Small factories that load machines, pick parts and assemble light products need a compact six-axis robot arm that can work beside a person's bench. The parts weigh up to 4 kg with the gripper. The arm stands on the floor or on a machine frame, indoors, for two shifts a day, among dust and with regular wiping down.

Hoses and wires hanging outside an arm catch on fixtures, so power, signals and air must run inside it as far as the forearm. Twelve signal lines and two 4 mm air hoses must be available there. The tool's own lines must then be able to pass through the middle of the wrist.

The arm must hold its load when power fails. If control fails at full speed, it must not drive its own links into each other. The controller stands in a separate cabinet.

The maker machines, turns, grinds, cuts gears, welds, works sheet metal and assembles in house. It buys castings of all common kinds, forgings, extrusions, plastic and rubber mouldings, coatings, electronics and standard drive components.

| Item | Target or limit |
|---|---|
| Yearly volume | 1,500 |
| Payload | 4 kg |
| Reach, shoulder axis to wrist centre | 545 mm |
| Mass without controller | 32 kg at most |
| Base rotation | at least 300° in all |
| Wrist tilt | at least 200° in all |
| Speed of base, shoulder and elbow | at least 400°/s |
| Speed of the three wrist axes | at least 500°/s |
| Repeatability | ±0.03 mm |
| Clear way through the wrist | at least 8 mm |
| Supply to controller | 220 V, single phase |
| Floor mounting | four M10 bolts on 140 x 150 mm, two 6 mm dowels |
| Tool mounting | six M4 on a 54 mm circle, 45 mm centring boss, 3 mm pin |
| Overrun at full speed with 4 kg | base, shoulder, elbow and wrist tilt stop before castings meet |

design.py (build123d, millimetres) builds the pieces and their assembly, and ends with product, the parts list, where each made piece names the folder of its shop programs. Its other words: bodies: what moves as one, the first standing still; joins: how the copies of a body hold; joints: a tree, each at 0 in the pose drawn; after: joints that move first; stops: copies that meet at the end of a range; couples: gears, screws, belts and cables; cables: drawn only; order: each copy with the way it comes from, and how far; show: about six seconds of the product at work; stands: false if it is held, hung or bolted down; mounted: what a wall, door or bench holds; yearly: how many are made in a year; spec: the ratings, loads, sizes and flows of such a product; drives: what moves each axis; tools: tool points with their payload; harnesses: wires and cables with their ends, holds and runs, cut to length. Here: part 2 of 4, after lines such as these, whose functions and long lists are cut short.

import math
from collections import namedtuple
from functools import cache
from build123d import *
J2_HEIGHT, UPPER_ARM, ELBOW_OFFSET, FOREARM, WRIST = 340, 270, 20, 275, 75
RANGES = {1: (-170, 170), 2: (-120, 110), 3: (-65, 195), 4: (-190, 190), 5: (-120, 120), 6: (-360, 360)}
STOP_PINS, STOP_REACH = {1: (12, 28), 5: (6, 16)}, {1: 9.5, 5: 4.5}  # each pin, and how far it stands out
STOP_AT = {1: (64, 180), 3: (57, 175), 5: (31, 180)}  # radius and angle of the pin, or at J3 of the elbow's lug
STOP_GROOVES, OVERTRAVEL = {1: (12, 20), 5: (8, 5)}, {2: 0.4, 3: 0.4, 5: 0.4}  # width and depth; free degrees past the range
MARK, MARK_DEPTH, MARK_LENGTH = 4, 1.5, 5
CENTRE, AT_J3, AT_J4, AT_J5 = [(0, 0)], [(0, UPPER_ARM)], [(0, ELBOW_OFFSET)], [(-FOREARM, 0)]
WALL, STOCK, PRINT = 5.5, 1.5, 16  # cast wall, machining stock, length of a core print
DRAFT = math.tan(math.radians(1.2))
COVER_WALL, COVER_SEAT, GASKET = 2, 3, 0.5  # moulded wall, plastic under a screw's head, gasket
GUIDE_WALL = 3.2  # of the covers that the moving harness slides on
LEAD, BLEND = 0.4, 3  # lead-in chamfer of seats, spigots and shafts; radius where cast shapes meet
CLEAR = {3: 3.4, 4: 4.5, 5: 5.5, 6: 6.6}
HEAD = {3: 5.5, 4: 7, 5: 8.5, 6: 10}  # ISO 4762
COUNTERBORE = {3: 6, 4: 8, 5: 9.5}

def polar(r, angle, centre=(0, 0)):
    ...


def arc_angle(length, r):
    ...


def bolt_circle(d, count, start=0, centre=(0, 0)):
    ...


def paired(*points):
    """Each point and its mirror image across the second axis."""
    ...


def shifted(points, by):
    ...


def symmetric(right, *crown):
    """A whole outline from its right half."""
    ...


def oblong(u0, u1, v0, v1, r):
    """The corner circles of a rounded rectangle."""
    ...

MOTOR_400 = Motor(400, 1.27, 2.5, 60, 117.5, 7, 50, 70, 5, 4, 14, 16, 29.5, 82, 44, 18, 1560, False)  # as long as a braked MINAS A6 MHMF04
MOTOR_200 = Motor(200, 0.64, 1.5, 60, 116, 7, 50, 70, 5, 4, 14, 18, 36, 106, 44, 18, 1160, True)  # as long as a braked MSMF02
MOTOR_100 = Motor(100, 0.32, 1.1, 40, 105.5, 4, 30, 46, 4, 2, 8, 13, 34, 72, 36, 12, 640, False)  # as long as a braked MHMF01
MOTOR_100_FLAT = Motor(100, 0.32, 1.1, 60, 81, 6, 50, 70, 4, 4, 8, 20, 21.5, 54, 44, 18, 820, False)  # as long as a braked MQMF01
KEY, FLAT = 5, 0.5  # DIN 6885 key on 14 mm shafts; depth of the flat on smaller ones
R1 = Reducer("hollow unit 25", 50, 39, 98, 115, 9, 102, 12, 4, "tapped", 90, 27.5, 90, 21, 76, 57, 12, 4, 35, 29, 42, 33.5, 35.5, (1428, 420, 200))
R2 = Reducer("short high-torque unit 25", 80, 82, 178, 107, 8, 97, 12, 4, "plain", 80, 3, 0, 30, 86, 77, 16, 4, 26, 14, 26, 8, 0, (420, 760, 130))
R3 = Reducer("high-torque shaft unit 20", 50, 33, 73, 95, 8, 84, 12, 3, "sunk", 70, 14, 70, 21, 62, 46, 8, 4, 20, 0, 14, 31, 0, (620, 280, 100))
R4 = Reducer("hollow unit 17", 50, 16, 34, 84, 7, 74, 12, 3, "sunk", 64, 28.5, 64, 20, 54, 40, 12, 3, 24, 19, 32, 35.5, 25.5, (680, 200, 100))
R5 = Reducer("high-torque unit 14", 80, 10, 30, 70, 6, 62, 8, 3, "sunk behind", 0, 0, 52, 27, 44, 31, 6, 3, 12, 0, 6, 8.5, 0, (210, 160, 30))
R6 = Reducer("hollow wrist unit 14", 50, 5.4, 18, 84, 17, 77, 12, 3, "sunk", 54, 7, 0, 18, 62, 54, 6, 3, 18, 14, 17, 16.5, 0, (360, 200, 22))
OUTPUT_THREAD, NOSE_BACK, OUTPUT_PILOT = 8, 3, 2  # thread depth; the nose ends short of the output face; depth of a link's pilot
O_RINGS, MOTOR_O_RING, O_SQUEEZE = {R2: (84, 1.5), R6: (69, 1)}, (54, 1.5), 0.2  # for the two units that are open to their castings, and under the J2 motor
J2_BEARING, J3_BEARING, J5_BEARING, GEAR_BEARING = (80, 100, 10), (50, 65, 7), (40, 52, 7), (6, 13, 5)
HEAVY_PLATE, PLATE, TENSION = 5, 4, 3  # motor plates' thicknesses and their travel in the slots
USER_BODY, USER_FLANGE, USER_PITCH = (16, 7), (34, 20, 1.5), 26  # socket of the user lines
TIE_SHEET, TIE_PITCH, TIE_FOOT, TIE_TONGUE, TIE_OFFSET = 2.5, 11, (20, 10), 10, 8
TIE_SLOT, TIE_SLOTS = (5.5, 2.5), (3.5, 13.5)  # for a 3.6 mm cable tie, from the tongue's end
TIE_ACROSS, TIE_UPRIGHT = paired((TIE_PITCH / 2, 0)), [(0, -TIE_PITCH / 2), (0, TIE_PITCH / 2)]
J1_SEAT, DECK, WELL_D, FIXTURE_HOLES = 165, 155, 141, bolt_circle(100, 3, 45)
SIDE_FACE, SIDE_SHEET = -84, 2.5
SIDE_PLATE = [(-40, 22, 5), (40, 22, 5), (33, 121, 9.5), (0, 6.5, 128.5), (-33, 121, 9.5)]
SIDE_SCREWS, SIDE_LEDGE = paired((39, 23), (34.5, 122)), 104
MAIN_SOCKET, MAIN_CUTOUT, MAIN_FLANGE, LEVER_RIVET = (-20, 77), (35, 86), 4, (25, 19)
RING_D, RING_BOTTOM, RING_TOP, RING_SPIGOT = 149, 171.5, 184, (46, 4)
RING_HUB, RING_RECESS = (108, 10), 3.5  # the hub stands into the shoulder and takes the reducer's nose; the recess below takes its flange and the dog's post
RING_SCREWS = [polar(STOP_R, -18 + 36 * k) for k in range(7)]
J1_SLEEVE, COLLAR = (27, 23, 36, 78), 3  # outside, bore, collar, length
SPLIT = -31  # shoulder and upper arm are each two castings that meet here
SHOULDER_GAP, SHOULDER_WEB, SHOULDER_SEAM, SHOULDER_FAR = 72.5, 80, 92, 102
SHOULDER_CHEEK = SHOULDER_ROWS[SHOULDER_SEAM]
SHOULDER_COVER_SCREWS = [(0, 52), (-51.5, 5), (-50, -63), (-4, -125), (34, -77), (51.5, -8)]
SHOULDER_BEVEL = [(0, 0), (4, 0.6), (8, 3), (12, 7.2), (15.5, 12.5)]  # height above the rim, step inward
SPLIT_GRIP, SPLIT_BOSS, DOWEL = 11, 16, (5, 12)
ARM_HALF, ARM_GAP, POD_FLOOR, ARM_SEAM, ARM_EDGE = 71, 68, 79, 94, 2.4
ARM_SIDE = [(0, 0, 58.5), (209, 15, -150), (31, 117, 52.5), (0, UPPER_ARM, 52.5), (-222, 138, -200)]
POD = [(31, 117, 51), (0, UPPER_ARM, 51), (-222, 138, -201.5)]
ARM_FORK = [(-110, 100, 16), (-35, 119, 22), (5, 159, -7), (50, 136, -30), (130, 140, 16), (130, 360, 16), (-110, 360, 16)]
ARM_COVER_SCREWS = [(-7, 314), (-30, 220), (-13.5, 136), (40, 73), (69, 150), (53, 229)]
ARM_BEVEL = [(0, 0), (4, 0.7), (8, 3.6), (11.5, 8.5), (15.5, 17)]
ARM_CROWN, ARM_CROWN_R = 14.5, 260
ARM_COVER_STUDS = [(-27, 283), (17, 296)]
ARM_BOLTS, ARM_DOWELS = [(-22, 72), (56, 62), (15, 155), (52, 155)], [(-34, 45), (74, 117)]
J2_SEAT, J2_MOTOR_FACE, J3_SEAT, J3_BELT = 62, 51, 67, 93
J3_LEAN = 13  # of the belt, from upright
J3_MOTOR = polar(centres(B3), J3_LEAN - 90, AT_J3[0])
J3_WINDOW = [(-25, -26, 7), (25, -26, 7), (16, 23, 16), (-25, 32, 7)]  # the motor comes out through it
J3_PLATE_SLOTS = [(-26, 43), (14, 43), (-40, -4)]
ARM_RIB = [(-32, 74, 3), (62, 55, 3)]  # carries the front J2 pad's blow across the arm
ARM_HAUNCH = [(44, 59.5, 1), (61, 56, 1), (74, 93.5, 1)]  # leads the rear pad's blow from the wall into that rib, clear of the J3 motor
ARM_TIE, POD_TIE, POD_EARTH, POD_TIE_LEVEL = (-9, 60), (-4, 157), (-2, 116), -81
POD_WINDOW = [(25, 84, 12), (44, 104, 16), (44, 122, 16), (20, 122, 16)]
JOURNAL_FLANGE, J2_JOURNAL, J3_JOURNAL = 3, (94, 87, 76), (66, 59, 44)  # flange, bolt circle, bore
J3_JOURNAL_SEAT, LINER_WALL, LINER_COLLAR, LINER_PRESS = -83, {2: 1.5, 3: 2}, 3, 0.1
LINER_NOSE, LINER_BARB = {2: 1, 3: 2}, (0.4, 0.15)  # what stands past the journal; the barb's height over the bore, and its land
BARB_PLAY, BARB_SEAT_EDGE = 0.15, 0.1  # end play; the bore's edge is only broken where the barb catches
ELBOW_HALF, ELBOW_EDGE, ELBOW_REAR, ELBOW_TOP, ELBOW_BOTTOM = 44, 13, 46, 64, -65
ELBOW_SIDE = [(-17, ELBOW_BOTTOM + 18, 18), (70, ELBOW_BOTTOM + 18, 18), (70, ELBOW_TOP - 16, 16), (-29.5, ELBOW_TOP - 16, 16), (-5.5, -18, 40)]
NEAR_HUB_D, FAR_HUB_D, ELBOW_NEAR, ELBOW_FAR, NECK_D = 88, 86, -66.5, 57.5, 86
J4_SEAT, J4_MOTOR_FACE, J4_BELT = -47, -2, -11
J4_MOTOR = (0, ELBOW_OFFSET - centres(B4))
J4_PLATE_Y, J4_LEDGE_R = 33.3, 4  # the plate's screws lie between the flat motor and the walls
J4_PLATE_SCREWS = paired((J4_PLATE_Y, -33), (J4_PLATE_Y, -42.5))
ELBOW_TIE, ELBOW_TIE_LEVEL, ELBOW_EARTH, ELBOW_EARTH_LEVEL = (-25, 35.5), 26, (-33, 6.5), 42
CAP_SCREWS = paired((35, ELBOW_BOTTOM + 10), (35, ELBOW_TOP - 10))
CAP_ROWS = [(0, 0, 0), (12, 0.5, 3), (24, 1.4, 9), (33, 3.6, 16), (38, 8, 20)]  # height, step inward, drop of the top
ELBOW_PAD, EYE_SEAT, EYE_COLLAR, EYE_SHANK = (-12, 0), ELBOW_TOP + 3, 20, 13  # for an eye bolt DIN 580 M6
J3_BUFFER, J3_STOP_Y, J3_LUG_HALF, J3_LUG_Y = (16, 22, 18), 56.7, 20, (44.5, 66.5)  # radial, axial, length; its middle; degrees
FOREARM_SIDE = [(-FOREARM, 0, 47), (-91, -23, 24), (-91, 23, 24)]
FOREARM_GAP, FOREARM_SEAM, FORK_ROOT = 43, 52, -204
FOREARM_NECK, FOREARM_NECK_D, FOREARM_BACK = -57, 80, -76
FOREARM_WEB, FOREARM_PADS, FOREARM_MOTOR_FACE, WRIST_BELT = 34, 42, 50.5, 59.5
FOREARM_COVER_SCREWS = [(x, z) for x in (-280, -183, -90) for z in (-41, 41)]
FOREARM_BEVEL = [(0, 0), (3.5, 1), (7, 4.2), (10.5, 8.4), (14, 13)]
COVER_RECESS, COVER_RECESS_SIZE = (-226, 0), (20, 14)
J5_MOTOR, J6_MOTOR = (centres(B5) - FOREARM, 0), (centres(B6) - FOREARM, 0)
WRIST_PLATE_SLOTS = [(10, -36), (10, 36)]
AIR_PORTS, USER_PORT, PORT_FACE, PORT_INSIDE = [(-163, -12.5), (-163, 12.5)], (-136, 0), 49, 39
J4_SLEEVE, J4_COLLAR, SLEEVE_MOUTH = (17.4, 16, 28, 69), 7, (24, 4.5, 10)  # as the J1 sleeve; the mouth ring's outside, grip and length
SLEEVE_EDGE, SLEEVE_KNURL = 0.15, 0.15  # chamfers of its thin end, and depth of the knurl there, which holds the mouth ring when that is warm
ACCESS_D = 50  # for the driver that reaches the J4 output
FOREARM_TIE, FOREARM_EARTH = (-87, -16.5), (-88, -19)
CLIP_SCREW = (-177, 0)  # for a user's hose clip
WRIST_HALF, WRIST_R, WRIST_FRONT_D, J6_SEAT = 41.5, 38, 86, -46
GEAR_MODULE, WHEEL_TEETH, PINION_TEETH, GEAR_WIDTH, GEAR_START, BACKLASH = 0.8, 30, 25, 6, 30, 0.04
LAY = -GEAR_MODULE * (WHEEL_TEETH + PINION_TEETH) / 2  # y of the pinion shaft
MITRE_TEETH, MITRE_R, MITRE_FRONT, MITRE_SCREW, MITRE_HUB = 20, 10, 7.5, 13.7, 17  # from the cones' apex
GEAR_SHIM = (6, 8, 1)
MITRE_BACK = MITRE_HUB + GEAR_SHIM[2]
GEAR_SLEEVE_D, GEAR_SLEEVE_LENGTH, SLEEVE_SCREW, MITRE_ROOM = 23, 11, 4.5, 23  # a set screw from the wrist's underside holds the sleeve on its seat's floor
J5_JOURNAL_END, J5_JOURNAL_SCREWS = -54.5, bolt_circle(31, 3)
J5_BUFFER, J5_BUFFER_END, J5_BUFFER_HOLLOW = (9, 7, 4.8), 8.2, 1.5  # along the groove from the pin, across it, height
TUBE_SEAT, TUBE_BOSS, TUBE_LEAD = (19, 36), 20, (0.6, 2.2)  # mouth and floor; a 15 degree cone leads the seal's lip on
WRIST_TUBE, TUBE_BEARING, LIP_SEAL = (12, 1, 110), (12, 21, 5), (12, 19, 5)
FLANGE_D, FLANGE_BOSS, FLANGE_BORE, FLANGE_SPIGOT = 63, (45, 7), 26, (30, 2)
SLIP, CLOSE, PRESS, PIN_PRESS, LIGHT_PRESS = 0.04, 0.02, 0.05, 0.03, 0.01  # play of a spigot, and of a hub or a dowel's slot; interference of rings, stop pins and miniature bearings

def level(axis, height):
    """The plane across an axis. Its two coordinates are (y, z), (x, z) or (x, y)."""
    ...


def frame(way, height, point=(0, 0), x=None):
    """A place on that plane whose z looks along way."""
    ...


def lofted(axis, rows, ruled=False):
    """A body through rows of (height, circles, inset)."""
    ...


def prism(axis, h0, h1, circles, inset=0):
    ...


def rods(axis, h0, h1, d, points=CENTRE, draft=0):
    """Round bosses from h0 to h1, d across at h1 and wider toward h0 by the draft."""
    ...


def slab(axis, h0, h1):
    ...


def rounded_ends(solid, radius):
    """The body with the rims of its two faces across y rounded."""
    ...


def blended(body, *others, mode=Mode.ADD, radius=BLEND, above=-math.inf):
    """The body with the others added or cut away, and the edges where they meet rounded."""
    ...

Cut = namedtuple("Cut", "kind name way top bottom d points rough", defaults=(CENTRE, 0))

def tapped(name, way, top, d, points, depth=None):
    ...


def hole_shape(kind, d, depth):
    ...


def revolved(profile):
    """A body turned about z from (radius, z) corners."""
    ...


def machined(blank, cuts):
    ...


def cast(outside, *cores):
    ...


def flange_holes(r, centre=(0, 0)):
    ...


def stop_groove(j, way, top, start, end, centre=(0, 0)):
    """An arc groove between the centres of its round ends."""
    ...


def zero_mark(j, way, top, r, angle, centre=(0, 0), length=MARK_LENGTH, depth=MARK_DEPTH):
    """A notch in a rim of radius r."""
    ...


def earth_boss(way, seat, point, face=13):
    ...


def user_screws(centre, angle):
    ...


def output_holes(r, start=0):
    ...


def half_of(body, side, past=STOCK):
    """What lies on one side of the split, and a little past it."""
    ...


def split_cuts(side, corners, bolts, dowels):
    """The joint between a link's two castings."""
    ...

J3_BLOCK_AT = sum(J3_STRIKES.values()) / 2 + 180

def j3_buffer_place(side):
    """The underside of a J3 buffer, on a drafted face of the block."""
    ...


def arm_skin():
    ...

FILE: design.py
@cache
def arm_core(side):
    with BuildPart() as core:
        add(prism("y", SPLIT - side * PRINT, side * (ARM_HALF - WALL - 1), ARM_SIDE, WALL + 1))
        add(prism("y", -100, 100, ARM_FORK[:2] + [(9, 155, -3.5 - WALL - 1.5)] + ARM_FORK[3:], -WALL - 1.5), mode=Mode.SUBTRACT)
        add(prism("y", side * (ARM_GAP + WALL + 1), side * (ARM_SEAM + PRINT), POD, WALL))
        add(rods("y", side * ARM_GAP, side * (ARM_SEAM + PRINT), 12, ARM_COVER_SCREWS), mode=Mode.SUBTRACT)
        add(rods("y", -ARM_HALF, SPLIT + SPLIT_BOSS, 17, ARM_BOLTS), mode=Mode.SUBTRACT)
        add(rods("y", SPLIT - PRINT, SPLIT + PRINT, 13, ARM_DOWELS), mode=Mode.SUBTRACT)
        if side > 0:
            add(rods("y", J2_MOTOR_FACE - STOCK, ARM_HALF, 119), mode=Mode.SUBTRACT)  # bulkhead of the J2 drive
            add(prism("y", ARM_GAP, POD_FLOOR - 1, [(*AT_J3[0], 50), (*polar(62, J3_BLOCK_AT, AT_J3[0]), 24)]), mode=Mode.SUBTRACT)  # behind the J3 reducer and the stop's block
            add(prism("y", 0, ARM_HALF, ARM_RIB), mode=Mode.SUBTRACT)
            add(prism("y", SPLIT - PRINT, ARM_HALF, ARM_HAUNCH), mode=Mode.SUBTRACT)
            add(rods("y", ARM_GAP, POD_FLOOR + STOCK, 13, shifted(J3_PLATE_SLOTS, J3_MOTOR)), mode=Mode.SUBTRACT)
            add(rods("y", 40, ARM_HALF, MOTOR_400.pilot - 2 * STOCK))
            add(rods("y", J2_SEAT + STOCK, ARM_HALF + PRINT, R2.od - 2))
            x, z = J3_MOTOR
            add(prism("y", 55, ARM_SEAM + PRINT, [(x + u, z + v, r) for u, v, r in J3_WINDOW]))
            add(rods("y", J3_SEAT - 10, ARM_SEAM, R3.body - 2 * STOCK, AT_J3))
            add(prism("y", SPLIT - PRINT, SPLIT + 10, oblong(-36, ARM_TIE[0] + 5, ARM_TIE[1] - 11, ARM_TIE[1] + 11, 3)), mode=Mode.SUBTRACT)
        else:
            add(rods("y", -ARM_HALF, -ARM_HALF + J2_BEARING[2] + 4, 113), mode=Mode.SUBTRACT)
            add(rods("y", -ARM_GAP, J3_JOURNAL_SEAT - STOCK, J3_JOURNAL[0] + 6, AT_J3), mode=Mode.SUBTRACT)  # hub of the journal
            add(prism("y", -ARM_GAP, POD_TIE_LEVEL - STOCK, [(*p, 5) for p in shifted(TIE_UPRIGHT, POD_TIE)]), mode=Mode.SUBTRACT)
            add(rods("y", -ARM_GAP, POD_TIE_LEVEL - STOCK, 11, [POD_EARTH]), mode=Mode.SUBTRACT)
            add(rods("y", -50, -ARM_HALF - PRINT, J2_BEARING[1] - 6))
            add(prism("y", -55, -ARM_SEAM, POD_WINDOW))
            add(rods("y", -ARM_GAP + 10, -ARM_SEAM, J3_BEARING[0] - 2 * STOCK, AT_J3))
    return core.part


ARM_SECTION, POD_SECTION = [(-62, -62), (88, 170)], [(-55, 62), (86, 325)]
J3_MARK, J3_BUFFER_THREAD = 55, 8

ARM_CUTS = [
    *split_cuts(1, ARM_SECTION, ARM_BOLTS, ARM_DOWELS),
    tapped("tie plate", "-y", SPLIT, 3, shifted(TIE_UPRIGHT, ARM_TIE)),
    Cut("bore", "J2 motor face", "-y", J2_MOTOR_FACE - 2, J2_MOTOR_FACE, 86, rough=46),
    Cut("lead", "J2 motor pilot", "-y", J2_MOTOR_FACE, J2_MOTOR_FACE + 2.5, MOTOR_400.pilot),
    Cut("ring", "groove of the motor's O-ring", "-y", J2_MOTOR_FACE, J2_MOTOR_FACE + (1 - O_SQUEEZE) * MOTOR_O_RING[1], 2, paired((sum(MOTOR_O_RING) / 2, 0))),
    Cut("bore", "J3 reducer face", "-y", J3_SEAT - 2, J3_SEAT, R3.od + 4, AT_J3, 66),
    Cut("face", "cover face", "+y", ARM_SEAM + STOCK, ARM_SEAM, 0, POD_SECTION),
    Cut("bore", "J2 reducer flange", "+y", ARM_HALF + 0.5, J2_SEAT, R2.od + 1, rough=46),
    Cut("seat", "J2 reducer", "+y", J2_SEAT, J2_SEAT - R2.depth - 0.5, R2.body, rough=46),
    Cut("seat", "J2 motor pilot", "+y", J2_SEAT - R2.depth - 0.5, J2_MOTOR_FACE - 1, MOTOR_400.pilot, rough=46),
    tapped("J2 reducer", "+y", J2_SEAT, 4, flange_holes(R2), 9.5),
    tapped("J2 motor", "+y", J2_SEAT - R2.depth - 0.5, 5, bolt_circle(MOTOR_400.pcd, 4, 45)),
    Cut("seat", "J3 reducer", "+y", POD_FLOOR - 1, J3_SEAT - 1, R3.body, AT_J3, 66),
    tapped("J3 reducer", "-y", J3_SEAT, 3, flange_holes(R3, AT_J3[0]), 8),
    Cut("spot", "motor plate seats", "+y", POD_FLOOR + 2, POD_FLOOR, 14, shifted(J3_PLATE_SLOTS, J3_MOTOR)),
    tapped("motor plate", "+y", POD_FLOOR, 4, shifted(J3_PLATE_SLOTS, J3_MOTOR), 7.2),
    tapped("cover", "+y", ARM_SEAM, 4, ARM_COVER_SCREWS)]
ARM_SIDE_CUTS = [
    *split_cuts(-1, ARM_SECTION, ARM_BOLTS, ARM_DOWELS),
    Cut("face", "cover face", "-y", -ARM_SEAM - STOCK, -ARM_SEAM, 0, POD_SECTION),
    Cut("bore", "barrel face", "-y", -ARM_HALF - 2, -ARM_HALF - 0.3, 114, rough=92),
    Cut("seat", "J2 bearing", "-y", -ARM_HALF - 0.3, -ARM_HALF + J2_BEARING[2], J2_BEARING[1] - PRESS, rough=92),
    Cut("bore", "journal flange", "-y", J3_JOURNAL_SEAT - 2, J3_JOURNAL_SEAT, J3_JOURNAL[0] + 1, AT_J3, 46),
    Cut("seat", "J3 journal", "-y", J3_JOURNAL_SEAT, -ARM_GAP + 1, J3_BEARING[0], AT_J3, 46),
    tapped("journal", "-y", J3_JOURNAL_SEAT, 3, bolt_circle(J3_JOURNAL[1], 6, 0, AT_J3[0])),
    zero_mark(3, "+y", -ARM_GAP, POD[1][2] + 0.5, J3_MARK, AT_J3[0]),
    *earth_boss("-y", POD_TIE_LEVEL, POD_EARTH),
    Cut("slot", "zero mark of J2", "-y", -ARM_HALF, -ARM_HALF + 8, 4, [(-64, 0), (-58.5, 0)]),
    Cut("spot", "split screw heads", "-y", -POD_FLOOR, SPLIT - SPLIT_GRIP, COUNTERBORE[5], ARM_BOLTS),
    Cut("slot", "tie plate pad", "-y", POD_TIE_LEVEL - 2, POD_TIE_LEVEL, 12, shifted(TIE_UPRIGHT, POD_TIE)),
    tapped("tie plate", "-y", POD_TIE_LEVEL, 3, shifted(TIE_UPRIGHT, POD_TIE)),
    tapped("cover", "-y", -ARM_SEAM, 4, ARM_COVER_SCREWS)]


def make_upper_arm():
    with BuildPart() as half:
        add(machined(cast(half_of(arm_skin(), 1), arm_core(1)), ARM_CUTS))
        add([j3_buffer_place(side) * hole_shape("tap", 3, J3_BUFFER_THREAD) for side in (-1, 1)], mode=Mode.SUBTRACT, clean=False)
    return half.part


def make_upper_arm_side():
    return machined(cast(half_of(arm_skin(), -1), arm_core(-1)), ARM_SIDE_CUTS)


# ================================================================ Elbow housing
def ridged(circles, half, middle=0):
    """A body across y that is drafted both ways from its middle."""
    return lofted("y", [(-half, circles, middle + half * DRAFT), (0, circles, middle), (half, circles, middle + half * DRAFT)], ruled=True)


def j3_lug(start):
    """The elbow's stop lug from y = start outward, and the web that spreads its load into the hub."""
    def corner(side, r):
        return *polar(1.5, at + side * (J3_LUG_HALF - 90), polar(r, at + side * J3_LUG_HALF)), 1.5

    at = STOP_AT[3][1]
    lug = [corner(-1, 50.5), corner(-1, 64), corner(1, 64), corner(1, 50.5), (0, 0, -48.8)]
    web = [(*polar(36, at - 45), 5), (*polar(46, at - 14), 4), (*polar(44, at), 10), (*polar(46, at + 14), 4), (*polar(36, at + 45), 5)]
    return [lofted("y", [(y, plan, (y - J3_STOP_Y) * DRAFT) for y in (start, top)]) for plan, top in ((lug, J3_LUG_Y[1]), (web, ELBOW_FAR))]


@cache
def elbow_outside():
    body = rounded_ends(ridged(ELBOW_SIDE, ELBOW_HALF), ELBOW_EDGE)
    for hub in (rods("x", -22, J4_SEAT - 4, NECK_D, AT_J4), rods("y", -20, ELBOW_NEAR - STOCK, NEAR_HUB_D, draft=DRAFT), rods("y", 20, ELBOW_FAR, FAR_HUB_D, draft=DRAFT)):
        body = blended(body, *hub)
    with BuildPart() as elbow:
        add(body)
        add(rods("z", ELBOW_TOP - 4, ELBOW_TOP + 6, EYE_COLLAR, [ELBOW_PAD]))
        add(j3_lug(20))
        add(ridged(oblong(J4_SEAT - 2.5, ELBOW_REAR + 2.5, -90, ELBOW_TOP + 4.5, 3), 80), mode=Mode.INTERSECT)
        add(j3_lug(J3_LUG_Y[0]))
    return elbow.part


ELBOW_RIM = oblong(-ELBOW_HALF, ELBOW_HALF, ELBOW_BOTTOM + 0.5, ELBOW_TOP - 0.5, ELBOW_EDGE)


@cache
def elbow_core():
    with BuildPart() as core:
        add(rounded_ends(prism("y", WALL - ELBOW_HALF, ELBOW_HALF - WALL, ELBOW_SIDE, WALL + 0.5), ELBOW_EDGE - WALL))
        add(slab("x", J4_SEAT + 11, ELBOW_REAR + PRINT), mode=Mode.INTERSECT)
        for y, z in CAP_SCREWS:
            add(prism("x", ELBOW_REAR - 12, ELBOW_REAR + PRINT, [(y, z, 5), (1.2 * y, 1.13 * z, 5)]), mode=Mode.SUBTRACT)
        for (y, top), (_, bottom) in zip(J4_PLATE_SCREWS, J4_PLATE_SCREWS[2:]):  # ledges of the motor plate
            ledge = oblong(*sorted((y - math.copysign(J4_LEDGE_R, y), 1.4 * y)), bottom - J4_LEDGE_R, top + J4_LEDGE_R, J4_LEDGE_R)
            add(prism("x", J4_MOTOR_FACE - PLATE - 9, J4_MOTOR_FACE - PLATE + STOCK, ledge), mode=Mode.SUBTRACT)
        y, z = ELBOW_TIE
        add(prism("x", ELBOW_TIE_LEVEL - 10, ELBOW_TIE_LEVEL + STOCK, [(y + TIE_PITCH / 2, z, 4.5), (-ELBOW_HALF, z, 4.5)]), mode=Mode.SUBTRACT)
        add(prism("x", ELBOW_EARTH_LEVEL - 12, ELBOW_EARTH_LEVEL + STOCK, [(*ELBOW_EARTH, 5), (-ELBOW_HALF, ELBOW_EARTH[1], 5)]), mode=Mode.SUBTRACT)
        add(rods("z", EYE_SEAT - EYE_SHANK - 8, ELBOW_TOP, 14, [ELBOW_PAD]), mode=Mode.SUBTRACT)
        add(rods("x", -25, J4_SEAT - PRINT, R4.body - 2 * STOCK, AT_J4))
        add(rods("y", -30, ELBOW_NEAR - PRINT, J3_BEARING[1] - 6))
    return core.part


def elbow_pocket():
    return rods("y", ELBOW_FAR + 1, J3_OUTPUT + OUTPUT_PILOT + STOCK, R3.nose - 2, draft=2 * DRAFT)[0]


J3_OUTPUT, J3_SCREW_SEAT = J3_SEAT - R3.outz, 40
J4_MARK = 75
J4_SEAT_PATH = [(side * (ELBOW_HALF - WALL - 10.3), z) for side in (-1, 1) for z in (-29, -41.5)]
J4_PLATE_HOLES, J4_PLATE_THREAD = [frame("+x", J4_MOTOR_FACE - PLATE, p) for p in J4_PLATE_SCREWS], 10.5
ELBOW_CUTS = [
    Cut("face", "cap face", "+x", ELBOW_REAR + 3, ELBOW_REAR, 0, [(-50, -70), (50, 70)]),
    Cut("slot", "motor plate seats", "+x", J4_MOTOR_FACE - 2, J4_MOTOR_FACE - PLATE, 20, J4_SEAT_PATH),
    Cut("slot", "tie bracket pad", "+x", ELBOW_TIE_LEVEL + 2, ELBOW_TIE_LEVEL, 16, shifted(TIE_ACROSS, ELBOW_TIE)),
    tapped("tie bracket", "+x", ELBOW_TIE_LEVEL, 3, shifted(TIE_ACROSS, ELBOW_TIE)),
    tapped("cap", "+x", ELBOW_REAR, 3, CAP_SCREWS),
    Cut("bore", "J4 reducer face", "-x", J4_SEAT - 3, J4_SEAT, NECK_D + 1.5, AT_J4, 60),
    Cut("seat", "J4 reducer", "-x", J4_SEAT, J4_SEAT + R4.depth + 1, R4.body, AT_J4, 60),
    tapped("J4 reducer", "-x", J4_SEAT, 3, flange_holes(R4, AT_J4[0]), 7.5),
    Cut("bore", "room for the J3 reducer", "+y", ELBOW_FAR + 0.5, J3_OUTPUT + OUTPUT_PILOT, R3.nose + 2),
    Cut("seat", "J3 output", "+y", J3_OUTPUT + OUTPUT_PILOT, J3_OUTPUT, R3.outd),
    Cut("drill", "output screws", "+y", J3_OUTPUT, J3_SCREW_SEAT - 2, CLEAR[4], output_holes(R3)),
    Cut("face", "bearing hub", "-y", ELBOW_NEAR - STOCK, ELBOW_NEAR, 0, [(-48, -48), (48, 48)]),
    Cut("seat", "J3 bearing", "-y", ELBOW_NEAR, ELBOW_NEAR + J3_BEARING[2], J3_BEARING[1] - PRESS, rough=58),
    zero_mark(3, "-y", ELBOW_NEAR, NEAR_HUB_D / 2, J3_MARK),
    zero_mark(4, "-x", J4_SEAT, NECK_D / 2, J4_MARK, AT_J4[0]),
    *earth_boss("+x", ELBOW_EARTH_LEVEL, ELBOW_EARTH, 10.5),
    Cut("spot", "output screw seats", "-y", J3_SCREW_SEAT - 3, J3_SCREW_SEAT, 9, output_holes(R3)),
    Cut("spot", "eye bolt seat", "+z", EYE_SEAT + 2, EYE_SEAT, EYE_COLLAR + 2, [ELBOW_PAD]),
    tapped("eye bolt", "+z", EYE_SEAT, 6, [ELBOW_PAD], EYE_SHANK + 2)]


def make_elbow_housing():
    with BuildPart() as housing:
        add(machined(cast(elbow_outside(), elbow_pocket(), elbow_core()), ELBOW_CUTS))
        add([place * hole_shape("tap", 3, J4_PLATE_THREAD) for place in J4_PLATE_HOLES], mode=Mode.SUBTRACT, clean=False)
    return housing.part


# ================================================================ Forearm
@cache
def forearm_outside():
    with BuildPart() as forearm:
        add(ridged(FOREARM_SIDE, FOREARM_SEAM + STOCK, -FOREARM_SEAM * DRAFT))
        add(rods("x", -90, FOREARM_NECK + 4, FOREARM_NECK_D))
        pad = oblong(CLIP_SCREW[0] - 6, USER_PORT[0] + 12, -22, 22, 8)
        add(lofted("z", [(45, pad, -2), (PORT_FACE + 3, pad, 0)]))
        add(ridged(oblong(-340, FOREARM_NECK + 2.5, -70, PORT_FACE + 2, 3), 70), mode=Mode.INTERSECT)
    return forearm.part


@cache
def forearm_core():
    front = FORK_ROOT + WALL
    with BuildPart() as core:
        add(prism("y", -FOREARM_WEB, FOREARM_WEB, oblong(front, FOREARM_BACK - 1, -42, 42, 12)))
        fillet(core.edges().filter_by(Plane.XZ), 3)
        for side in (-1, 1):  # belt rooms
            add(prism("y", side * (FOREARM_PADS - 2), side * (FOREARM_SEAM + PRINT), oblong(front, -73, -42, 42, 14)))
            add(rods("y", side * FOREARM_WEB, side * (FOREARM_SEAM + PRINT), 10, FOREARM_COVER_SCREWS[2:]), mode=Mode.SUBTRACT)
            add(rods("y", side * FOREARM_WEB, side * (FOREARM_MOTOR_FACE + STOCK), 9, wrist_plate_screws(side)), mode=Mode.SUBTRACT)
            add([prism("y", side * FOREARM_WEB, side * (FOREARM_MOTOR_FACE - 1), [(x, z, 3), (x, 1.2 * z, 3)]) for x, z in wrist_plate_screws(side)], mode=Mode.SUBTRACT)  # their ribs
        add(prism("y", -FOREARM_WEB, -FOREARM_PADS - STOCK, [(*p, 4.5) for p in shifted(TIE_ACROSS, FOREARM_TIE)]), mode=Mode.SUBTRACT)
        add(prism("y", -FOREARM_SEAM, FOREARM_SEAM, oblong(front + 2, -103, -31, 31, 4)))  # motor windows
        add(prism("y", -FOREARM_SEAM, FOREARM_SEAM, oblong(-120, FOREARM_BACK - 3, -10, 24, 2.5)))
        add(prism("z", PORT_INSIDE - STOCK, 50, [(*p, 6) for p in AIR_PORTS]), mode=Mode.SUBTRACT)
        add(rods("y", FOREARM_WEB - 2, FOREARM_PADS + STOCK, 11, [FOREARM_EARTH]), mode=Mode.SUBTRACT)
        add(prism("z", -48 - PRINT, 48 + PRINT, oblong(-FOREARM - 64, FORK_ROOT, -FOREARM_GAP, FOREARM_GAP, 8)))  # between the cheeks
        add(rods("x", FORK_ROOT - 2, front + 2, ACCESS_D))
    return core.part


def wrist_plate_screws(side):
    return shifted(WRIST_PLATE_SLOTS, J5_MOTOR if side > 0 else J6_MOTOR)


def forearm_side_cuts(side):
    way = "+y" if side > 0 else "-y"
    return [Cut("face", "cover face", way, side * (FOREARM_SEAM + STOCK), side * FOREARM_SEAM, 0, [(-326, -52), (-62, 52)]),
            Cut("spot", "motor plate seats", way, side * (FOREARM_MOTOR_FACE + 2), side * FOREARM_MOTOR_FACE, 10, wrist_plate_screws(side)),
            tapped("motor plate", way, side * FOREARM_MOTOR_FACE, 4, wrist_plate_screws(side), 9.5),
            tapped("cover", way, side * FOREARM_SEAM, 3, FOREARM_COVER_SCREWS, 5.5),
            tapped("cover recess", way, side * FOREARM_SEAM, 3, [COVER_RECESS], 5.5)]


J4_OUTPUT, J5_FLANGE, J5_MARK = J4_SEAT - R4.outz, 55, -90
J4_COLLAR_SEAT = J4_OUTPUT - J4_COLLAR - 0.1
FOREARM_CUTS = [
    *forearm_side_cuts(1),
    Cut("bore", "J5 reducer flange", "+y", FOREARM_SEAM, J5_FLANGE - R5.ft, R5.od + 1, AT_J5),
    Cut("seat", "J5 reducer", "+y", J5_FLANGE - R5.ft, FOREARM_GAP - 1, R5.nose, AT_J5),
    tapped("J5 reducer", "+y", J5_FLANGE - R5.ft, 3, flange_holes(R5, AT_J5[0]), 7.5),
    zero_mark(5, "+y", FOREARM_SEAM, FOREARM_SIDE[0][2], J5_MARK, AT_J5[0], FOREARM_SEAM - FOREARM_GAP + 1, 1),
    *earth_boss("+y", FOREARM_PADS, FOREARM_EARTH),
    *forearm_side_cuts(-1),
    Cut("bore", "bearing shoulder", "-y", -FOREARM_SEAM, -FOREARM_GAP + 1, J5_BEARING[1] - 3, AT_J5),
    Cut("seat", "J5 bearing", "-y", -FOREARM_SEAM, -FOREARM_SEAM + J5_BEARING[2], J5_BEARING[1] - PRESS, AT_J5, J5_BEARING[1] - 3),
    Cut("ream", "stop pin", "-y", -FOREARM_SEAM, -FOREARM_GAP + 1, STOP_PINS[5][0] - PIN_PRESS, [polar(*STOP_AT[5], AT_J5[0])]),
    Cut("slot", "tie bracket pad", "-y", -FOREARM_PADS - 2, -FOREARM_PADS, 12, shifted(TIE_ACROSS, FOREARM_TIE)),
    tapped("tie bracket", "-y", -FOREARM_PADS, 3, shifted(TIE_ACROSS, FOREARM_TIE), 9.5),
    Cut("face", "neck", "+x", FOREARM_NECK + 3, FOREARM_NECK, 0, [(-45, -45), (45, 45)]),
    Cut("drill", "cable way", "+x", FOREARM_NECK, FOREARM_BACK - 2, 20),
    Cut("bore", "room for the J4 reducer", "+x", FOREARM_NECK, J4_OUTPUT + OUTPUT_PILOT, R4.nose + 2, rough=20),
    Cut("seat", "J4 output", "+x", J4_OUTPUT + OUTPUT_PILOT, J4_OUTPUT, R4.outd, rough=20),
    Cut("seat", "sleeve collar", "+x", J4_OUTPUT, J4_COLLAR_SEAT, J4_SLEEVE[2], rough=20),
    Cut("drill", "output screws", "+x", J4_OUTPUT, FOREARM_BACK - 2, CLEAR[3], output_holes(R4)),
    Cut("spot", "output screw seats", "-x", FOREARM_BACK - 2, FOREARM_BACK, ACCESS_D - 2),
    zero_mark(4, "+x", FOREARM_NECK, FOREARM_NECK_D / 2, J4_MARK),
    Cut("slot", "seat of the air elbows", "-y", -FOREARM_PADS, 20, 16, [(AIR_PORTS[0][0] + u, PORT_INSIDE - 8) for u in (-5, 5)]),
    Cut("face", "port pad", "+z", PORT_FACE + 2.5, PORT_FACE, 0, [(-190, -30), (-116, 30)]),
    tapped("air ports", "+z", PORT_FACE, 5, AIR_PORTS, 12),
    tapped("clip screw", "+z", PORT_FACE, 3, [CLIP_SCREW], 8),
    Cut("drill", "user socket", "+z", PORT_FACE, PORT_INSIDE, USER_BODY[0] + 0.5, [USER_PORT]),
    tapped("user socket", "+z", PORT_FACE, 3, user_screws(USER_PORT, 90), 8)]


def make_forearm():
    return machined(cast(forearm_outside(), forearm_core()), FOREARM_CUTS)


# ================================================================ Wrist body
@cache
def wrist_outside():
    r = WRIST_FRONT_D / 2
    with BuildPart() as wrist:
        add(rounded_ends(ridged([(0, 0, WRIST_R), (-50, WRIST_R - 9, 10), (-50, 9 - WRIST_R, 10)], WRIST_HALF + STOCK, -1), 5))
        add(frame("-x", 0) * revolved([(0, -50), (60, -50), (60, 2), (r - 1, 36), (r - 1, 52), (0, 52)]), mode=Mode.INTERSECT)
        add(frame("-x", 0, x="+z") * revolved([(0, 26), (r - 6, 26), (r - 0.3, 35), (r - 0.3, 52), (0, 52)]))
        add(ridged(oblong(J6_SEAT - 2.5, 60, -60, 60, 3), 60), mode=Mode.INTERSECT)
        add(wrist_pocket(), mode=Mode.SUBTRACT)
    return wrist.part


def wrist_pocket():
    return rods("y", WRIST_HALF + 3, J5_OUTPUT + OUTPUT_PILOT + STOCK, R5.nose - 2, draft=2 * DRAFT)[0]


@cache
def wrist_core():
    with BuildPart() as core:
        add(prism("y", -31, 16, [(0, 0, WRIST_R - 9), (-27, 19, 8), (-27, -19, 8)]))  # grease room
        fillet(core.edges().filter_by(Plane.XZ), 4)
        add(prism("y", -35, -8, oblong(J6_SEAT, -15, -WRIST_R, 17, 3)), mode=Mode.SUBTRACT)  # boss of the bearing sleeve and its set screw
        add(rods("x", WRIST_R, TUBE_SEAT[0], TUBE_BOSS, draft=4 * DRAFT), mode=Mode.SUBTRACT)
        add(rods("x", GEAR_FLOOR - STOCK, J6_SEAT - PRINT - 10, R6.body - 2 * STOCK))
        add(rods("y", 0, -WRIST_HALF - PRINT, MITRE_ROOM - 4))
    return core.part


J5_OUTPUT, J5_SCREW_SEAT, GEAR_FLOOR = J5_FLANGE - R5.outz, 21, -MITRE_BACK - GEAR_SLEEVE_LENGTH
SLEEVE_SET, SLEEVE_FLAT, J6_MARK = [(-MITRE_BACK - SLEEVE_SCREW, LAY)], FLAT - GEAR_SLEEVE_D / 2, -90
J5_STRIKE = RANGES[5][1] + OVERTRAVEL[5]
J5_BUFFER_SPAN = arc_angle(STOP_PINS[5][0] / 2 + J5_BUFFER[0] - STOP_GROOVES[5][0] / 2, STOP_AT[5][0])  # from the pin's centre to that of the round end
WRIST_CUTS = [
    Cut("face", "drive side", "+y", WRIST_HALF + 2, WRIST_HALF, 0, [(-52, -45), (45, 45)]),
    Cut("bore", "room for the J5 reducer", "+y", WRIST_HALF, J5_OUTPUT + OUTPUT_PILOT, R5.nose + 2),
    Cut("seat", "J5 output", "+y", J5_OUTPUT + OUTPUT_PILOT, J5_OUTPUT, R5.outd),
    Cut("drill", "output screws", "+y", J5_OUTPUT, J5_SCREW_SEAT - 1, CLEAR[3], output_holes(R5, 30)),
    Cut("face", "journal side", "-y", -WRIST_HALF - 2, -WRIST_HALF, 0, [(-52, -45), (45, 45)]),
    Cut("spot", "way for the output screws", "-y", -WRIST_HALF, J5_SCREW_SEAT, COUNTERBORE[3], output_holes(R5, 30)),
    Cut("seat", "J5 journal", "-y", -WRIST_HALF, LAY + 2, MITRE_ROOM, rough=18),
    tapped("journal", "-y", -WRIST_HALF, 3, J5_JOURNAL_SCREWS, 7.5),
    stop_groove(5, "-y", -WRIST_HALF, *[STOP_AT[5][1] + side * (J5_STRIKE + J5_BUFFER_SPAN) for side in (-1, 1)]),
    Cut("spot", "way for the key", "-z", -WRIST_R - 2, SLEEVE_FLAT - 8, 5, SLEEVE_SET),
    tapped("sleeve's set screw", "-z", SLEEVE_FLAT - 8, 3, SLEEVE_SET, 9),
    zero_mark(5, "+y", WRIST_HALF, WRIST_R, J5_MARK, length=2 * MARK_LENGTH),
    zero_mark(6, "-x", J6_SEAT, WRIST_FRONT_D / 2, J6_MARK),
    Cut("face", "J6 reducer face", "-x", J6_SEAT - 3, J6_SEAT, 0, [(-46, -46), (46, 46)]),
    Cut("seat", "J6 reducer", "-x", J6_SEAT, J6_SEAT + R6.depth + 1, R6.body, rough=50),
    Cut("bore", "gear wheel room", "-x", GEAR_FLOOR - 2, GEAR_FLOOR + 0.5, 30),
    Cut("bore", "pinion room", "-x", J6_SEAT, GEAR_FLOOR, GEAR_SLEEVE_D + 1, [(LAY, 0)]),
    Cut("bore", "mitre gear room", "-x", GEAR_FLOOR, -3, GEAR_SLEEVE_D - 1.2, [(LAY, 0)]),
    Cut("seat", "bearing sleeve", "-x", GEAR_FLOOR, -MITRE_BACK, GEAR_SLEEVE_D, [(LAY, 0)], 22),
    tapped("J6 reducer", "-x", J6_SEAT, 3, flange_holes(R6), 7.5),
    Cut("socket", "wrist tube", "-x", *TUBE_SEAT, WRIST_TUBE[0] - PIN_PRESS),
    Cut("drill", "way for tool lines", "-x", TUBE_SEAT[1], WRIST_R + 2, WRIST_TUBE[0] - 2 * WRIST_TUBE[1])]


def make_wrist_body():
    return machined(cast(wrist_outside(), wrist_core()), WRIST_CUTS)


# ================================================================ Covers: the rim lies on z = 0
def domed(circles, bevel, wall):
    """A cover's outside, or with wall the room in it."""
    rows = []
    for k, (h, inset) in enumerate(bevel):
        (h0, i0), (h1, i1) = bevel[max(k - 1, 0)], bevel[min(k + 1, len(bevel) - 1)]
        lean = math.atan2(i1 - i0, h1 - h0) * (k > 0)
        last = k == len(bevel) - 1
        rows.append((h - wall * (1 if last else math.sin(lean)), circles, inset + wall * (0.35 if last else math.cos(lean))))
    return lofted("z", rows)


def roof(axis, height, start, radius, toward):
    """What is cut off a cover whose face curves down from start on; the curve's axis lies along axis."""
    with BuildPart() as waste:
        with BuildSketch(level(axis, 0)):
            with Locations((start + toward * radius / 2, height)):
                Rectangle(radius, radius)
            with Locations((start, height + 0.1 - radius)):
                Circle(radius, mode=Mode.SUBTRACT)
        extrude(amount=100, both=True)
    return waste.part


def cover_room(room, screws, m, others=()):
    """The room in a cover, less the screw bosses."""
    with BuildPart() as hollow:
        add(room)
        add([*rods("z", 45, -1, HEAD[m] + 1.4 + 2 * COVER_WALL, screws, DRAFT), *others], mode=Mode.SUBTRACT)
    return hollow.part.solids().sort_by(SortBy.VOLUME)[-1]


def cover_outside(skin, screws, m):
    """A cover as a full body, with the pockets and holes of its screws."""
    with BuildPart() as full:
        add(skin)
        add(rods("z", 45, COVER_SEAT, HEAD[m] + 1.4, screws, DRAFT), mode=Mode.SUBTRACT)
        add(rods("z", COVER_SEAT + 1, -1, CLEAR[m], screws, DRAFT), mode=Mode.SUBTRACT)
    return full.part

@cache
def shoulder_cover_bodies():
    def skin(wall):
        return domed(SHOULDER_CHEEK, SHOULDER_BEVEL, wall) - roof("x", SHOULDER_BEVEL[-1][0] - wall, -84, 100, -1)

    return cover_outside(skin(0), SHOULDER_COVER_SCREWS, 4), cover_room(skin(GUIDE_WALL), SHOULDER_COVER_SCREWS, 4)


@cache
def arm_cover_bodies():
    def skin(wall):
        (x0, y0, _), (x1, y1, _) = POD[:2]
        along = Vector(x1 - x0, y1 - y0).normalized()
        crown = Plane(Vector(x0, y0, ARM_CROWN - ARM_CROWN_R) - along * 80, (0, 0, -1), along)
        return domed(POD, ARM_BEVEL, wall) & Solid.make_cylinder(ARM_CROWN_R - wall, 320, crown)

    with BuildPart() as studded:  # two bosses for a user's cable clip
        add(skin(0))
        add(rods("z", ARM_CROWN - 4, ARM_CROWN + 1.5, 7, ARM_COVER_STUDS, 4 * DRAFT))
        add(rods("z", ARM_CROWN + 2, ARM_CROWN - 1, 2.5, ARM_COVER_STUDS, DRAFT), mode=Mode.SUBTRACT)
    return cover_outside(studded.part, ARM_COVER_SCREWS, 4), cover_room(skin(GUIDE_WALL), ARM_COVER_SCREWS, 4)


@cache
def forearm_cover_bodies():
    def skin(wall):
        return domed(FOREARM_SIDE, FOREARM_BEVEL, wall) - roof("y", FOREARM_BEVEL[-1][0] - wall, -FOREARM - 3, 130, -1)

    (x, _), (length, width) = COVER_RECESS, COVER_RECESS_SIZE
    recess = oblong(x - length / 2, x + length / 2, -width / 2, width / 2, 5)
    with BuildPart() as recessed:
        add(skin(0))
        add(lofted("z", [(COVER_SEAT, recess, 0.6), (15, recess, 0)]), mode=Mode.SUBTRACT)
        add(rods("z", COVER_SEAT + 1, -1, CLEAR[3], [COVER_RECESS], DRAFT), mode=Mode.SUBTRACT)
    well = lofted("z", [(-1, recess, 0.8 - COVER_WALL), (15, recess, -COVER_WALL)])
    return cover_outside(recessed.part, FOREARM_COVER_SCREWS, 3), cover_room(skin(COVER_WALL), FOREARM_COVER_SCREWS, 3, [well])


@cache
def elbow_cap_bodies():
    def skin(wall):
        top = CAP_ROWS[-1][0]
        return lofted("z", [(h - wall * (h / top) ** 4, [(u, v - drop * (v > 0), r) for u, v, r in ELBOW_RIM], inset + wall * (0.6 if h == top else 1))
                            for h, inset, drop in CAP_ROWS])

    webs = [lofted("z", [(h, [(u, v, 5.4), (1.3 * u, 1.18 * v, 14)], -h * DRAFT) for h in (-1, 45)]) for u, v in CAP_SCREWS]
    return cover_outside(skin(0), CAP_SCREWS, 3), cover_room(skin(GUIDE_WALL), [], 3, webs)


def make_shoulder_cover():
    return cast(*shoulder_cover_bodies())


def make_arm_cover_left():
    return cast(*arm_cover_bodies())


def make_arm_cover_right():
    with BuildPart() as cover:
        add(make_arm_cover_left())
        mirror(about=Plane.YZ, mode=Mode.REPLACE)
    return cover.part


def make_forearm_cover():
    return cast(*forearm_cover_bodies())


def make_elbow_cap():
    return cast(*elbow_cap_bodies())


# ================================================================ Turned pieces
# outside and inside: steps (diameter, from, to) along z, with their two chamfers where these aren't the usual ones.
# nose: (radius, z) corners that take the place of the outside's first chamfer.
Turned = namedtuple("Turned", "outside inside cuts nose", defaults=((), (), ()))
RING_H, J1_OUTPUT = RING_TOP - RING_BOTTOM, J1_SEAT + R1.outz
RING_WEB, RING_CROWN, RING_SEAT = J1_OUTPUT - RING_BOTTOM, RING_H + RING_HUB[1], RING_RECESS + 5
RING_END, J1_SCREW_SEAT = RING_CROWN + RING_SPIGOT[1], RING_CROWN - 4.2
J1_RING = Turned(
    [(RING_D, 0, RING_H), (RING_HUB[0], RING_H, RING_CROWN), (RING_SPIGOT[0] - SLIP, RING_CROWN, RING_END)],
    [(WELL_D, 0, RING_RECESS), (R1.nose + 2, RING_RECESS, RING_WEB - OUTPUT_PILOT), (R1.outd, RING_WEB - OUTPUT_PILOT, RING_WEB),
     (J1_SLEEVE[0] + 0.1, RING_WEB, RING_END - COLLAR), (J1_SLEEVE[2] + 0.4, RING_END - COLLAR, RING_END)],
    [Cut("spot", "output screw heads", "+z", RING_CROWN, J1_SCREW_SEAT, COUNTERBORE[4], output_holes(R1)),
     Cut("drill", "output screws", "+z", J1_SCREW_SEAT, RING_WEB - 0.5, CLEAR[4], output_holes(R1)),
     zero_mark(1, "-z", 0, RING_D / 2, 0),
     Cut("spot", "shoulder screw heads", "-z", RING_RECESS, RING_SEAT, COUNTERBORE[5], RING_SCREWS),
     Cut("drill", "shoulder screws", "-z", RING_SEAT, RING_H + 0.5, CLEAR[5], RING_SCREWS),
     Cut("ream", "stop pin", "-z", RING_RECESS, RING_H + 1, STOP_PINS[1][0] - PIN_PRESS, [polar(*STOP_AT[1])])])


def journal(bearing, sizes, length):
    flange, pcd, bore = sizes
    return Turned([(bearing[0] - SLIP, -length, 0), (flange, 0, JOURNAL_FLANGE)], [(bore, -length, JOURNAL_FLANGE, BARB_SEAT_EDGE, LEAD)],
                  [Cut("drill", "screw holes", "+z", JOURNAL_FLANGE, -0.3, CLEAR[3], bolt_circle(pcd, 6))])


def liner(form, wall, past):
    """Lines a journal for the harness, and stands past both of its edges. A cone leads its barb through, which snaps out behind the far edge."""
    (bore, z0, z1, *_), = form.inside
    r, (barb, land), tip, back = bore / 2, LINER_BARB, z0 - past, z0 - BARB_PLAY
    return Turned([(bore + LINER_PRESS, tip, z1), (bore + 3 * wall, z1, z1 + LINER_COLLAR)], [(bore - 2 * wall, tip, z1 + LINER_COLLAR, wall / 2, 1)],
                  nose=[(r, tip), (r + barb, back - land), (r + barb, back), (r + LINER_PRESS / 2, back)])


J2_JOURNAL_FORM = journal(J2_BEARING, J2_JOURNAL, SHOULDER_WEB - ARM_HALF + J2_BEARING[2])
J3_JOURNAL_FORM = journal(J3_BEARING, J3_JOURNAL, ELBOW_NEAR + J3_BEARING[2] - J3_JOURNAL_SEAT)
J2_LINER, J3_LINER = liner(J2_JOURNAL_FORM, LINER_WALL[2], LINER_NOSE[2]), liner(J3_JOURNAL_FORM, LINER_WALL[3], LINER_NOSE[3])
J5_JOURNAL_LENGTH, J5_INNER_BEARING = -J5_JOURNAL_END - WRIST_HALF, MITRE_BACK - LAY - WRIST_HALF
J5_OUTER_BEARING, J5_JOURNAL_HEAD = J5_JOURNAL_LENGTH - GEAR_BEARING[2], FOREARM_SEAM - WRIST_HALF + 0.3
J5_JOURNAL_FORM = Turned(
    [(MITRE_ROOM - SLIP, -2, 0), (J5_BEARING[0] - SLIP, 0, J5_JOURNAL_HEAD), (43, J5_JOURNAL_HEAD, J5_JOURNAL_LENGTH)],
    [(GEAR_BEARING[1] - LIGHT_PRESS, -2, J5_INNER_BEARING + GEAR_BEARING[2]), (11.4, J5_INNER_BEARING + GEAR_BEARING[2], J5_OUTER_BEARING),
     (GEAR_BEARING[1] - LIGHT_PRESS, J5_OUTER_BEARING, J5_JOURNAL_LENGTH)],
    [Cut("spot", "screw heads", "+z", J5_JOURNAL_LENGTH, J5_JOURNAL_LENGTH - 3, COUNTERBORE[3], J5_JOURNAL_SCREWS),
     Cut("drill", "screw holes", "+z", J5_JOURNAL_LENGTH - 3, -0.3, CLEAR[3], J5_JOURNAL_SCREWS)])


def shaft_flat(z, r=GEAR_BEARING[0] / 2):
    return Cut("slot", "flat for a set screw", "+x", r + 0.5, r - FLAT, 4, [(-6, z), (6, z)])


GEAR_SLEEVE = Turned([(GEAR_SLEEVE_D - CLOSE, 0, GEAR_SLEEVE_LENGTH)], [(GEAR_BEARING[1] - LIGHT_PRESS, 0, 2 * GEAR_BEARING[2]), (11.4, 2 * GEAR_BEARING[2], GEAR_SLEEVE_LENGTH)],
                     [shaft_flat(SLEEVE_SCREW, GEAR_SLEEVE_D / 2)])
# Both gear shafts are measured from the mitre gears' apex.
CROSS_COLLAR, CROSS_PULLEY = LAY - J5_JOURNAL_END, WRIST_BELT + LAY
GEAR_SPACER = (*GEAR_SHIM[:2], J5_OUTER_BEARING - J5_INNER_BEARING - GEAR_BEARING[2])  # between the inner rings on the cross shaft
CROSS_SHAFT = Turned([(GEAR_BEARING[0], MITRE_FRONT, CROSS_COLLAR), (8, CROSS_COLLAR, CROSS_PULLEY - 4), (GEAR_BEARING[0], CROSS_PULLEY - 4, CROSS_PULLEY + 4)],
                     cuts=[shaft_flat(MITRE_SCREW), shaft_flat(CROSS_PULLEY)])
GEAR_END = GEAR_START + GEAR_WIDTH
PINION_SHAFT = Turned([(GEAR_BEARING[0], MITRE_FRONT, MITRE_BACK + 2 * GEAR_BEARING[2]), (8, MITRE_BACK + 2 * GEAR_BEARING[2], GEAR_START),
                       (GEAR_MODULE * (PINION_TEETH + 2), GEAR_START, GEAR_END)], cuts=[shaft_flat(MITRE_SCREW)])
J6_WHEEL = Turned([(GEAR_MODULE * (WHEEL_TEETH + 2), 0, GEAR_WIDTH)], [(R6.ind - PRESS, 0, GEAR_WIDTH)])
FLANGE_H = WRIST + J6_SEAT - R6.outz
FLANGE_END, FLANGE_SEAT = FLANGE_H + FLANGE_BOSS[1], 6
BEARING_FLOOR = TUBE_BEARING[2] - FLANGE_SPIGOT[1]
SEAL_FLOOR, FLANGE_WEB = BEARING_FLOOR + 0.5 + LIP_SEAL[2], 10
TOOL_FLANGE = Turned(
    [(FLANGE_SPIGOT[0] - SLIP, -FLANGE_SPIGOT[1], 0), (FLANGE_D, 0, FLANGE_H), (FLANGE_BOSS[0], FLANGE_H, FLANGE_END)],
    [(TUBE_BEARING[1] - LIGHT_PRESS, -FLANGE_SPIGOT[1], BEARING_FLOOR), (LIP_SEAL[1], BEARING_FLOOR, SEAL_FLOOR), (14, SEAL_FLOOR, FLANGE_WEB),
     (FLANGE_BORE, FLANGE_WEB, FLANGE_END)],
    [Cut("spot", "output screw heads", "+z", FLANGE_H, FLANGE_SEAT, COUNTERBORE[3], output_holes(R6)),
     Cut("drill", "output screws", "+z", FLANGE_SEAT, -0.3, CLEAR[3], output_holes(R6)),
     tapped("tool screws", "+z", FLANGE_H, 4, output_holes(R6, 30), 7.5),
     zero_mark(6, "+z", FLANGE_H, FLANGE_D / 2, J6_MARK, depth=1),
     Cut("ream", "tool pin", "+z", FLANGE_H, FLANGE_H - 6, 3, [polar(R6.opcd / 2, 44)])])


def sleeve(sizes, collar_length=COLLAR, fit=-0.1, flare=LEAD, edge=LEAD):
    od, bore, collar, length = sizes
    return Turned([(od, -length, 0, edge, edge), (collar + fit, 0, collar_length)], [(bore, -length, collar_length, edge, flare)])


J4_SLEEVE_FORM = sleeve(J4_SLEEVE, J4_COLLAR, PRESS, 2, SLEEVE_EDGE)
MOUTH_RING = Turned([(SLEEVE_MOUTH[0], 0, SLEEVE_MOUTH[2])], [(J4_SLEEVE[0] - LINER_PRESS, 0, SLEEVE_MOUTH[1]), (J4_SLEEVE[1] - 0.2, *SLEEVE_MOUTH[1:], SLEEVE_EDGE, 2.5)])


def stepped(steps, side, nose=()):
    """The corners of a turned outside (side 1) or bore (side -1), with its edges broken."""
    corners = []
    for k, (d, z0, z1, *wide) in enumerate(steps):
        r, (before, after) = d / 2, wide or [min(LEAD, (z1 - z0) / 4)] * 2
        open_before = k == 0 or side * (d - steps[k - 1][0]) > 0
        open_after = k == len(steps) - 1 or side * (d - steps[k + 1][0]) > 0
        corners += [(r - side * before, z0), (r, z0 + before)] if open_before else [(r, z0)]
        corners += [(r, z1 - after), (r - side * after, z1)] if open_after else [(r, z1)]
    return [*nose, *corners[2:]] if nose else corners


def turned(form):
    outside = stepped(form.outside, 1, form.nose)
    inside = stepped(form.inside, -1) or [(0, outside[0][1]), (0, outside[-1][1])]
    with BuildPart() as blank:
        with BuildSketch(Plane.XZ):
            Polygon(*outside, *inside[::-1], align=None)
        revolve(axis=Axis.Z)
    return machined(blank.part, form.cuts)


def flank(module, teeth):
    """(radius, half the tooth's angle) from root to tip of a 20 degree involute."""
    r = module * teeth / 2
    base = r * math.cos(math.radians(20))

    def involute(radius):
        angle = math.acos(min(base / radius, 1))
        return math.tan(angle) - angle

    half = (math.pi * module / 2 - BACKLASH) / (2 * r) + involute(r)
    return [(r + module * k, math.degrees(half - involute(r + module * k))) for k in (-1.25, -0.8, -0.3, 0.3, 1)]


def toothed(form, teeth, z):
    side, edges = flank(GEAR_MODULE, teeth), []
    for k in range(teeth):
        turn = 360 * k / teeth
        rise, fall = [Vector(polar(r, turn - a)) for r, a in side], [Vector(polar(r, turn + a)) for r, a in side[::-1]]
        crest = Vector(polar(side[-1][0] + 0.3, turn))
        edges += [Edge.make_spline(rise), Edge.make_line(rise[-1], crest), Edge.make_line(crest, fall[0]), Edge.make_spline(fall),
                  Edge.make_line(fall[-1], polar(side[0][0], turn + 360 / teeth - side[0][1]))]
    with BuildPart() as gear:
        add(turned(form))
        with BuildSketch(Plane.XY.offset(z)):
            Circle(side[-1][0] + 2)
            add(Face(Wire(edges)), mode=Mode.SUBTRACT)
        extrude(amount=GEAR_WIDTH, mode=Mode.SUBTRACT)
    return gear.part


def make_j1_ring():
    return turned(J1_RING)


def make_j2_journal():
    return turned(J2_JOURNAL_FORM)


def make_j3_journal():
    return turned(J3_JOURNAL_FORM)


def make_j2_liner():
    return turned(J2_LINER)


def make_j3_liner():
    return turned(J3_LINER)


def make_j5_journal():
    return turned(J5_JOURNAL_FORM)


def make_bearing_sleeve():
    return turned(GEAR_SLEEVE)


def make_cross_shaft():
    return turned(CROSS_SHAFT)


def make_pinion_shaft():
    return toothed(PINION_SHAFT, PINION_TEETH, GEAR_START)


def make_j6_gear_wheel():
    return toothed(J6_WHEEL, WHEEL_TEETH, 0)


def make_tool_flange():
    return turned(TOOL_FLANGE)


def make_j1_cable_sleeve():
    return turned(sleeve(J1_SLEEVE))


def make_j4_cable_sleeve():
    return turned(J4_SLEEVE_FORM)


def make_j4_mouth_ring():
    return turned(MOUTH_RING)


def ring(inner, outer, width):
    with BuildPart() as piece:
        with BuildSketch():
            Circle(outer / 2)
            Circle(inner / 2, mode=Mode.SUBTRACT)
        extrude(amount=width)
    return piece.part


def make_wrist_tube():
    d, wall, length = WRIST_TUBE
    r, (drop, cone) = d / 2, TUBE_LEAD
    with BuildPart() as tube:
        with BuildSketch(Plane.XZ):
            Polygon((r - wall, 0), (r - LEAD, 0), (r, 2 * LEAD), (r, length - cone), (r - drop, length), (r - wall, length), align=None)
        revolve(axis=Axis.Z)
    return tube.part


# ================================================================ Sheet pieces
# edge and windows: outlines; holes and threads: (diameter, points).
Sheet = namedtuple("Sheet", "thickness edge windows holes threads", defaults=((), (), ()))


def slots(m, points, angle):
    return [[(*polar(side * TENSION / 2, angle, p), CLEAR[m] / 2) for side in (-1, 1)] for p in points]


def tie_slots(tip):
    length, width = TIE_SLOT
    return [[(side * (length - width) / 2, tip - back, width / 2) for side in (-1, 1)] for back in TIE_SLOTS]


def motor_holes(motor):
    return bolt_circle(motor.pcd, motor.holes, 45)


def plate_thickness(motor):
    return HEAVY_PLATE if motor.shaft == 14 else PLATE


def motor_plate(motor, edge, m, points, angle):
    return Sheet(plate_thickness(motor), edge, slots(m, points, angle), [(motor.pilot + 0.3, CENTRE)], [(motor.screw, motor_holes(motor))])


def from_motor(points, motor):
    return shifted(points, (-motor[0], -motor[1]))


J3_PLATE = motor_plate(MOTOR_200, [(-24, -24, 6), (24, -24, 6), (24, 24, 6), (14, 43, 7), (-26, 43, 7), (-40, -4, 6)], 4, J3_PLATE_SLOTS, 90 + J3_LEAN)
J4_PLATE = motor_plate(MOTOR_100_FLAT, symmetric([(24.5, -24.5, 5), (J4_PLATE_Y, -17.6, 4.2), (J4_PLATE_Y, -5.2, 4.2), (33, 3, -3), (25, 25, 4)]), 3,
                       from_motor(J4_PLATE_SCREWS, J4_MOTOR), 90)
WRIST_PLATE = motor_plate(MOTOR_100, [(-16.5, -16.5, 4.5), (-4, -28, -6), (7, -37, 4.2), (15, -37, 4.2), (16.5, -16.5, 4.5), (16.5, 16.5, 4.5), (15, 37, 4.2),
                                      (7, 37, 4.2), (-4, 28, -6), (-16.5, 16.5, 4.5)], 4, WRIST_PLATE_SLOTS, 0)
ACCESS_PLATE = Sheet(SIDE_SHEET, SIDE_PLATE, holes=[(CLEAR[4], SIDE_SCREWS)])
MAIN_WINDOW = oblong(*(c + side * size / 2 for c, size in zip(MAIN_SOCKET, MAIN_CUTOUT) for side in (-1, 1)), 2)
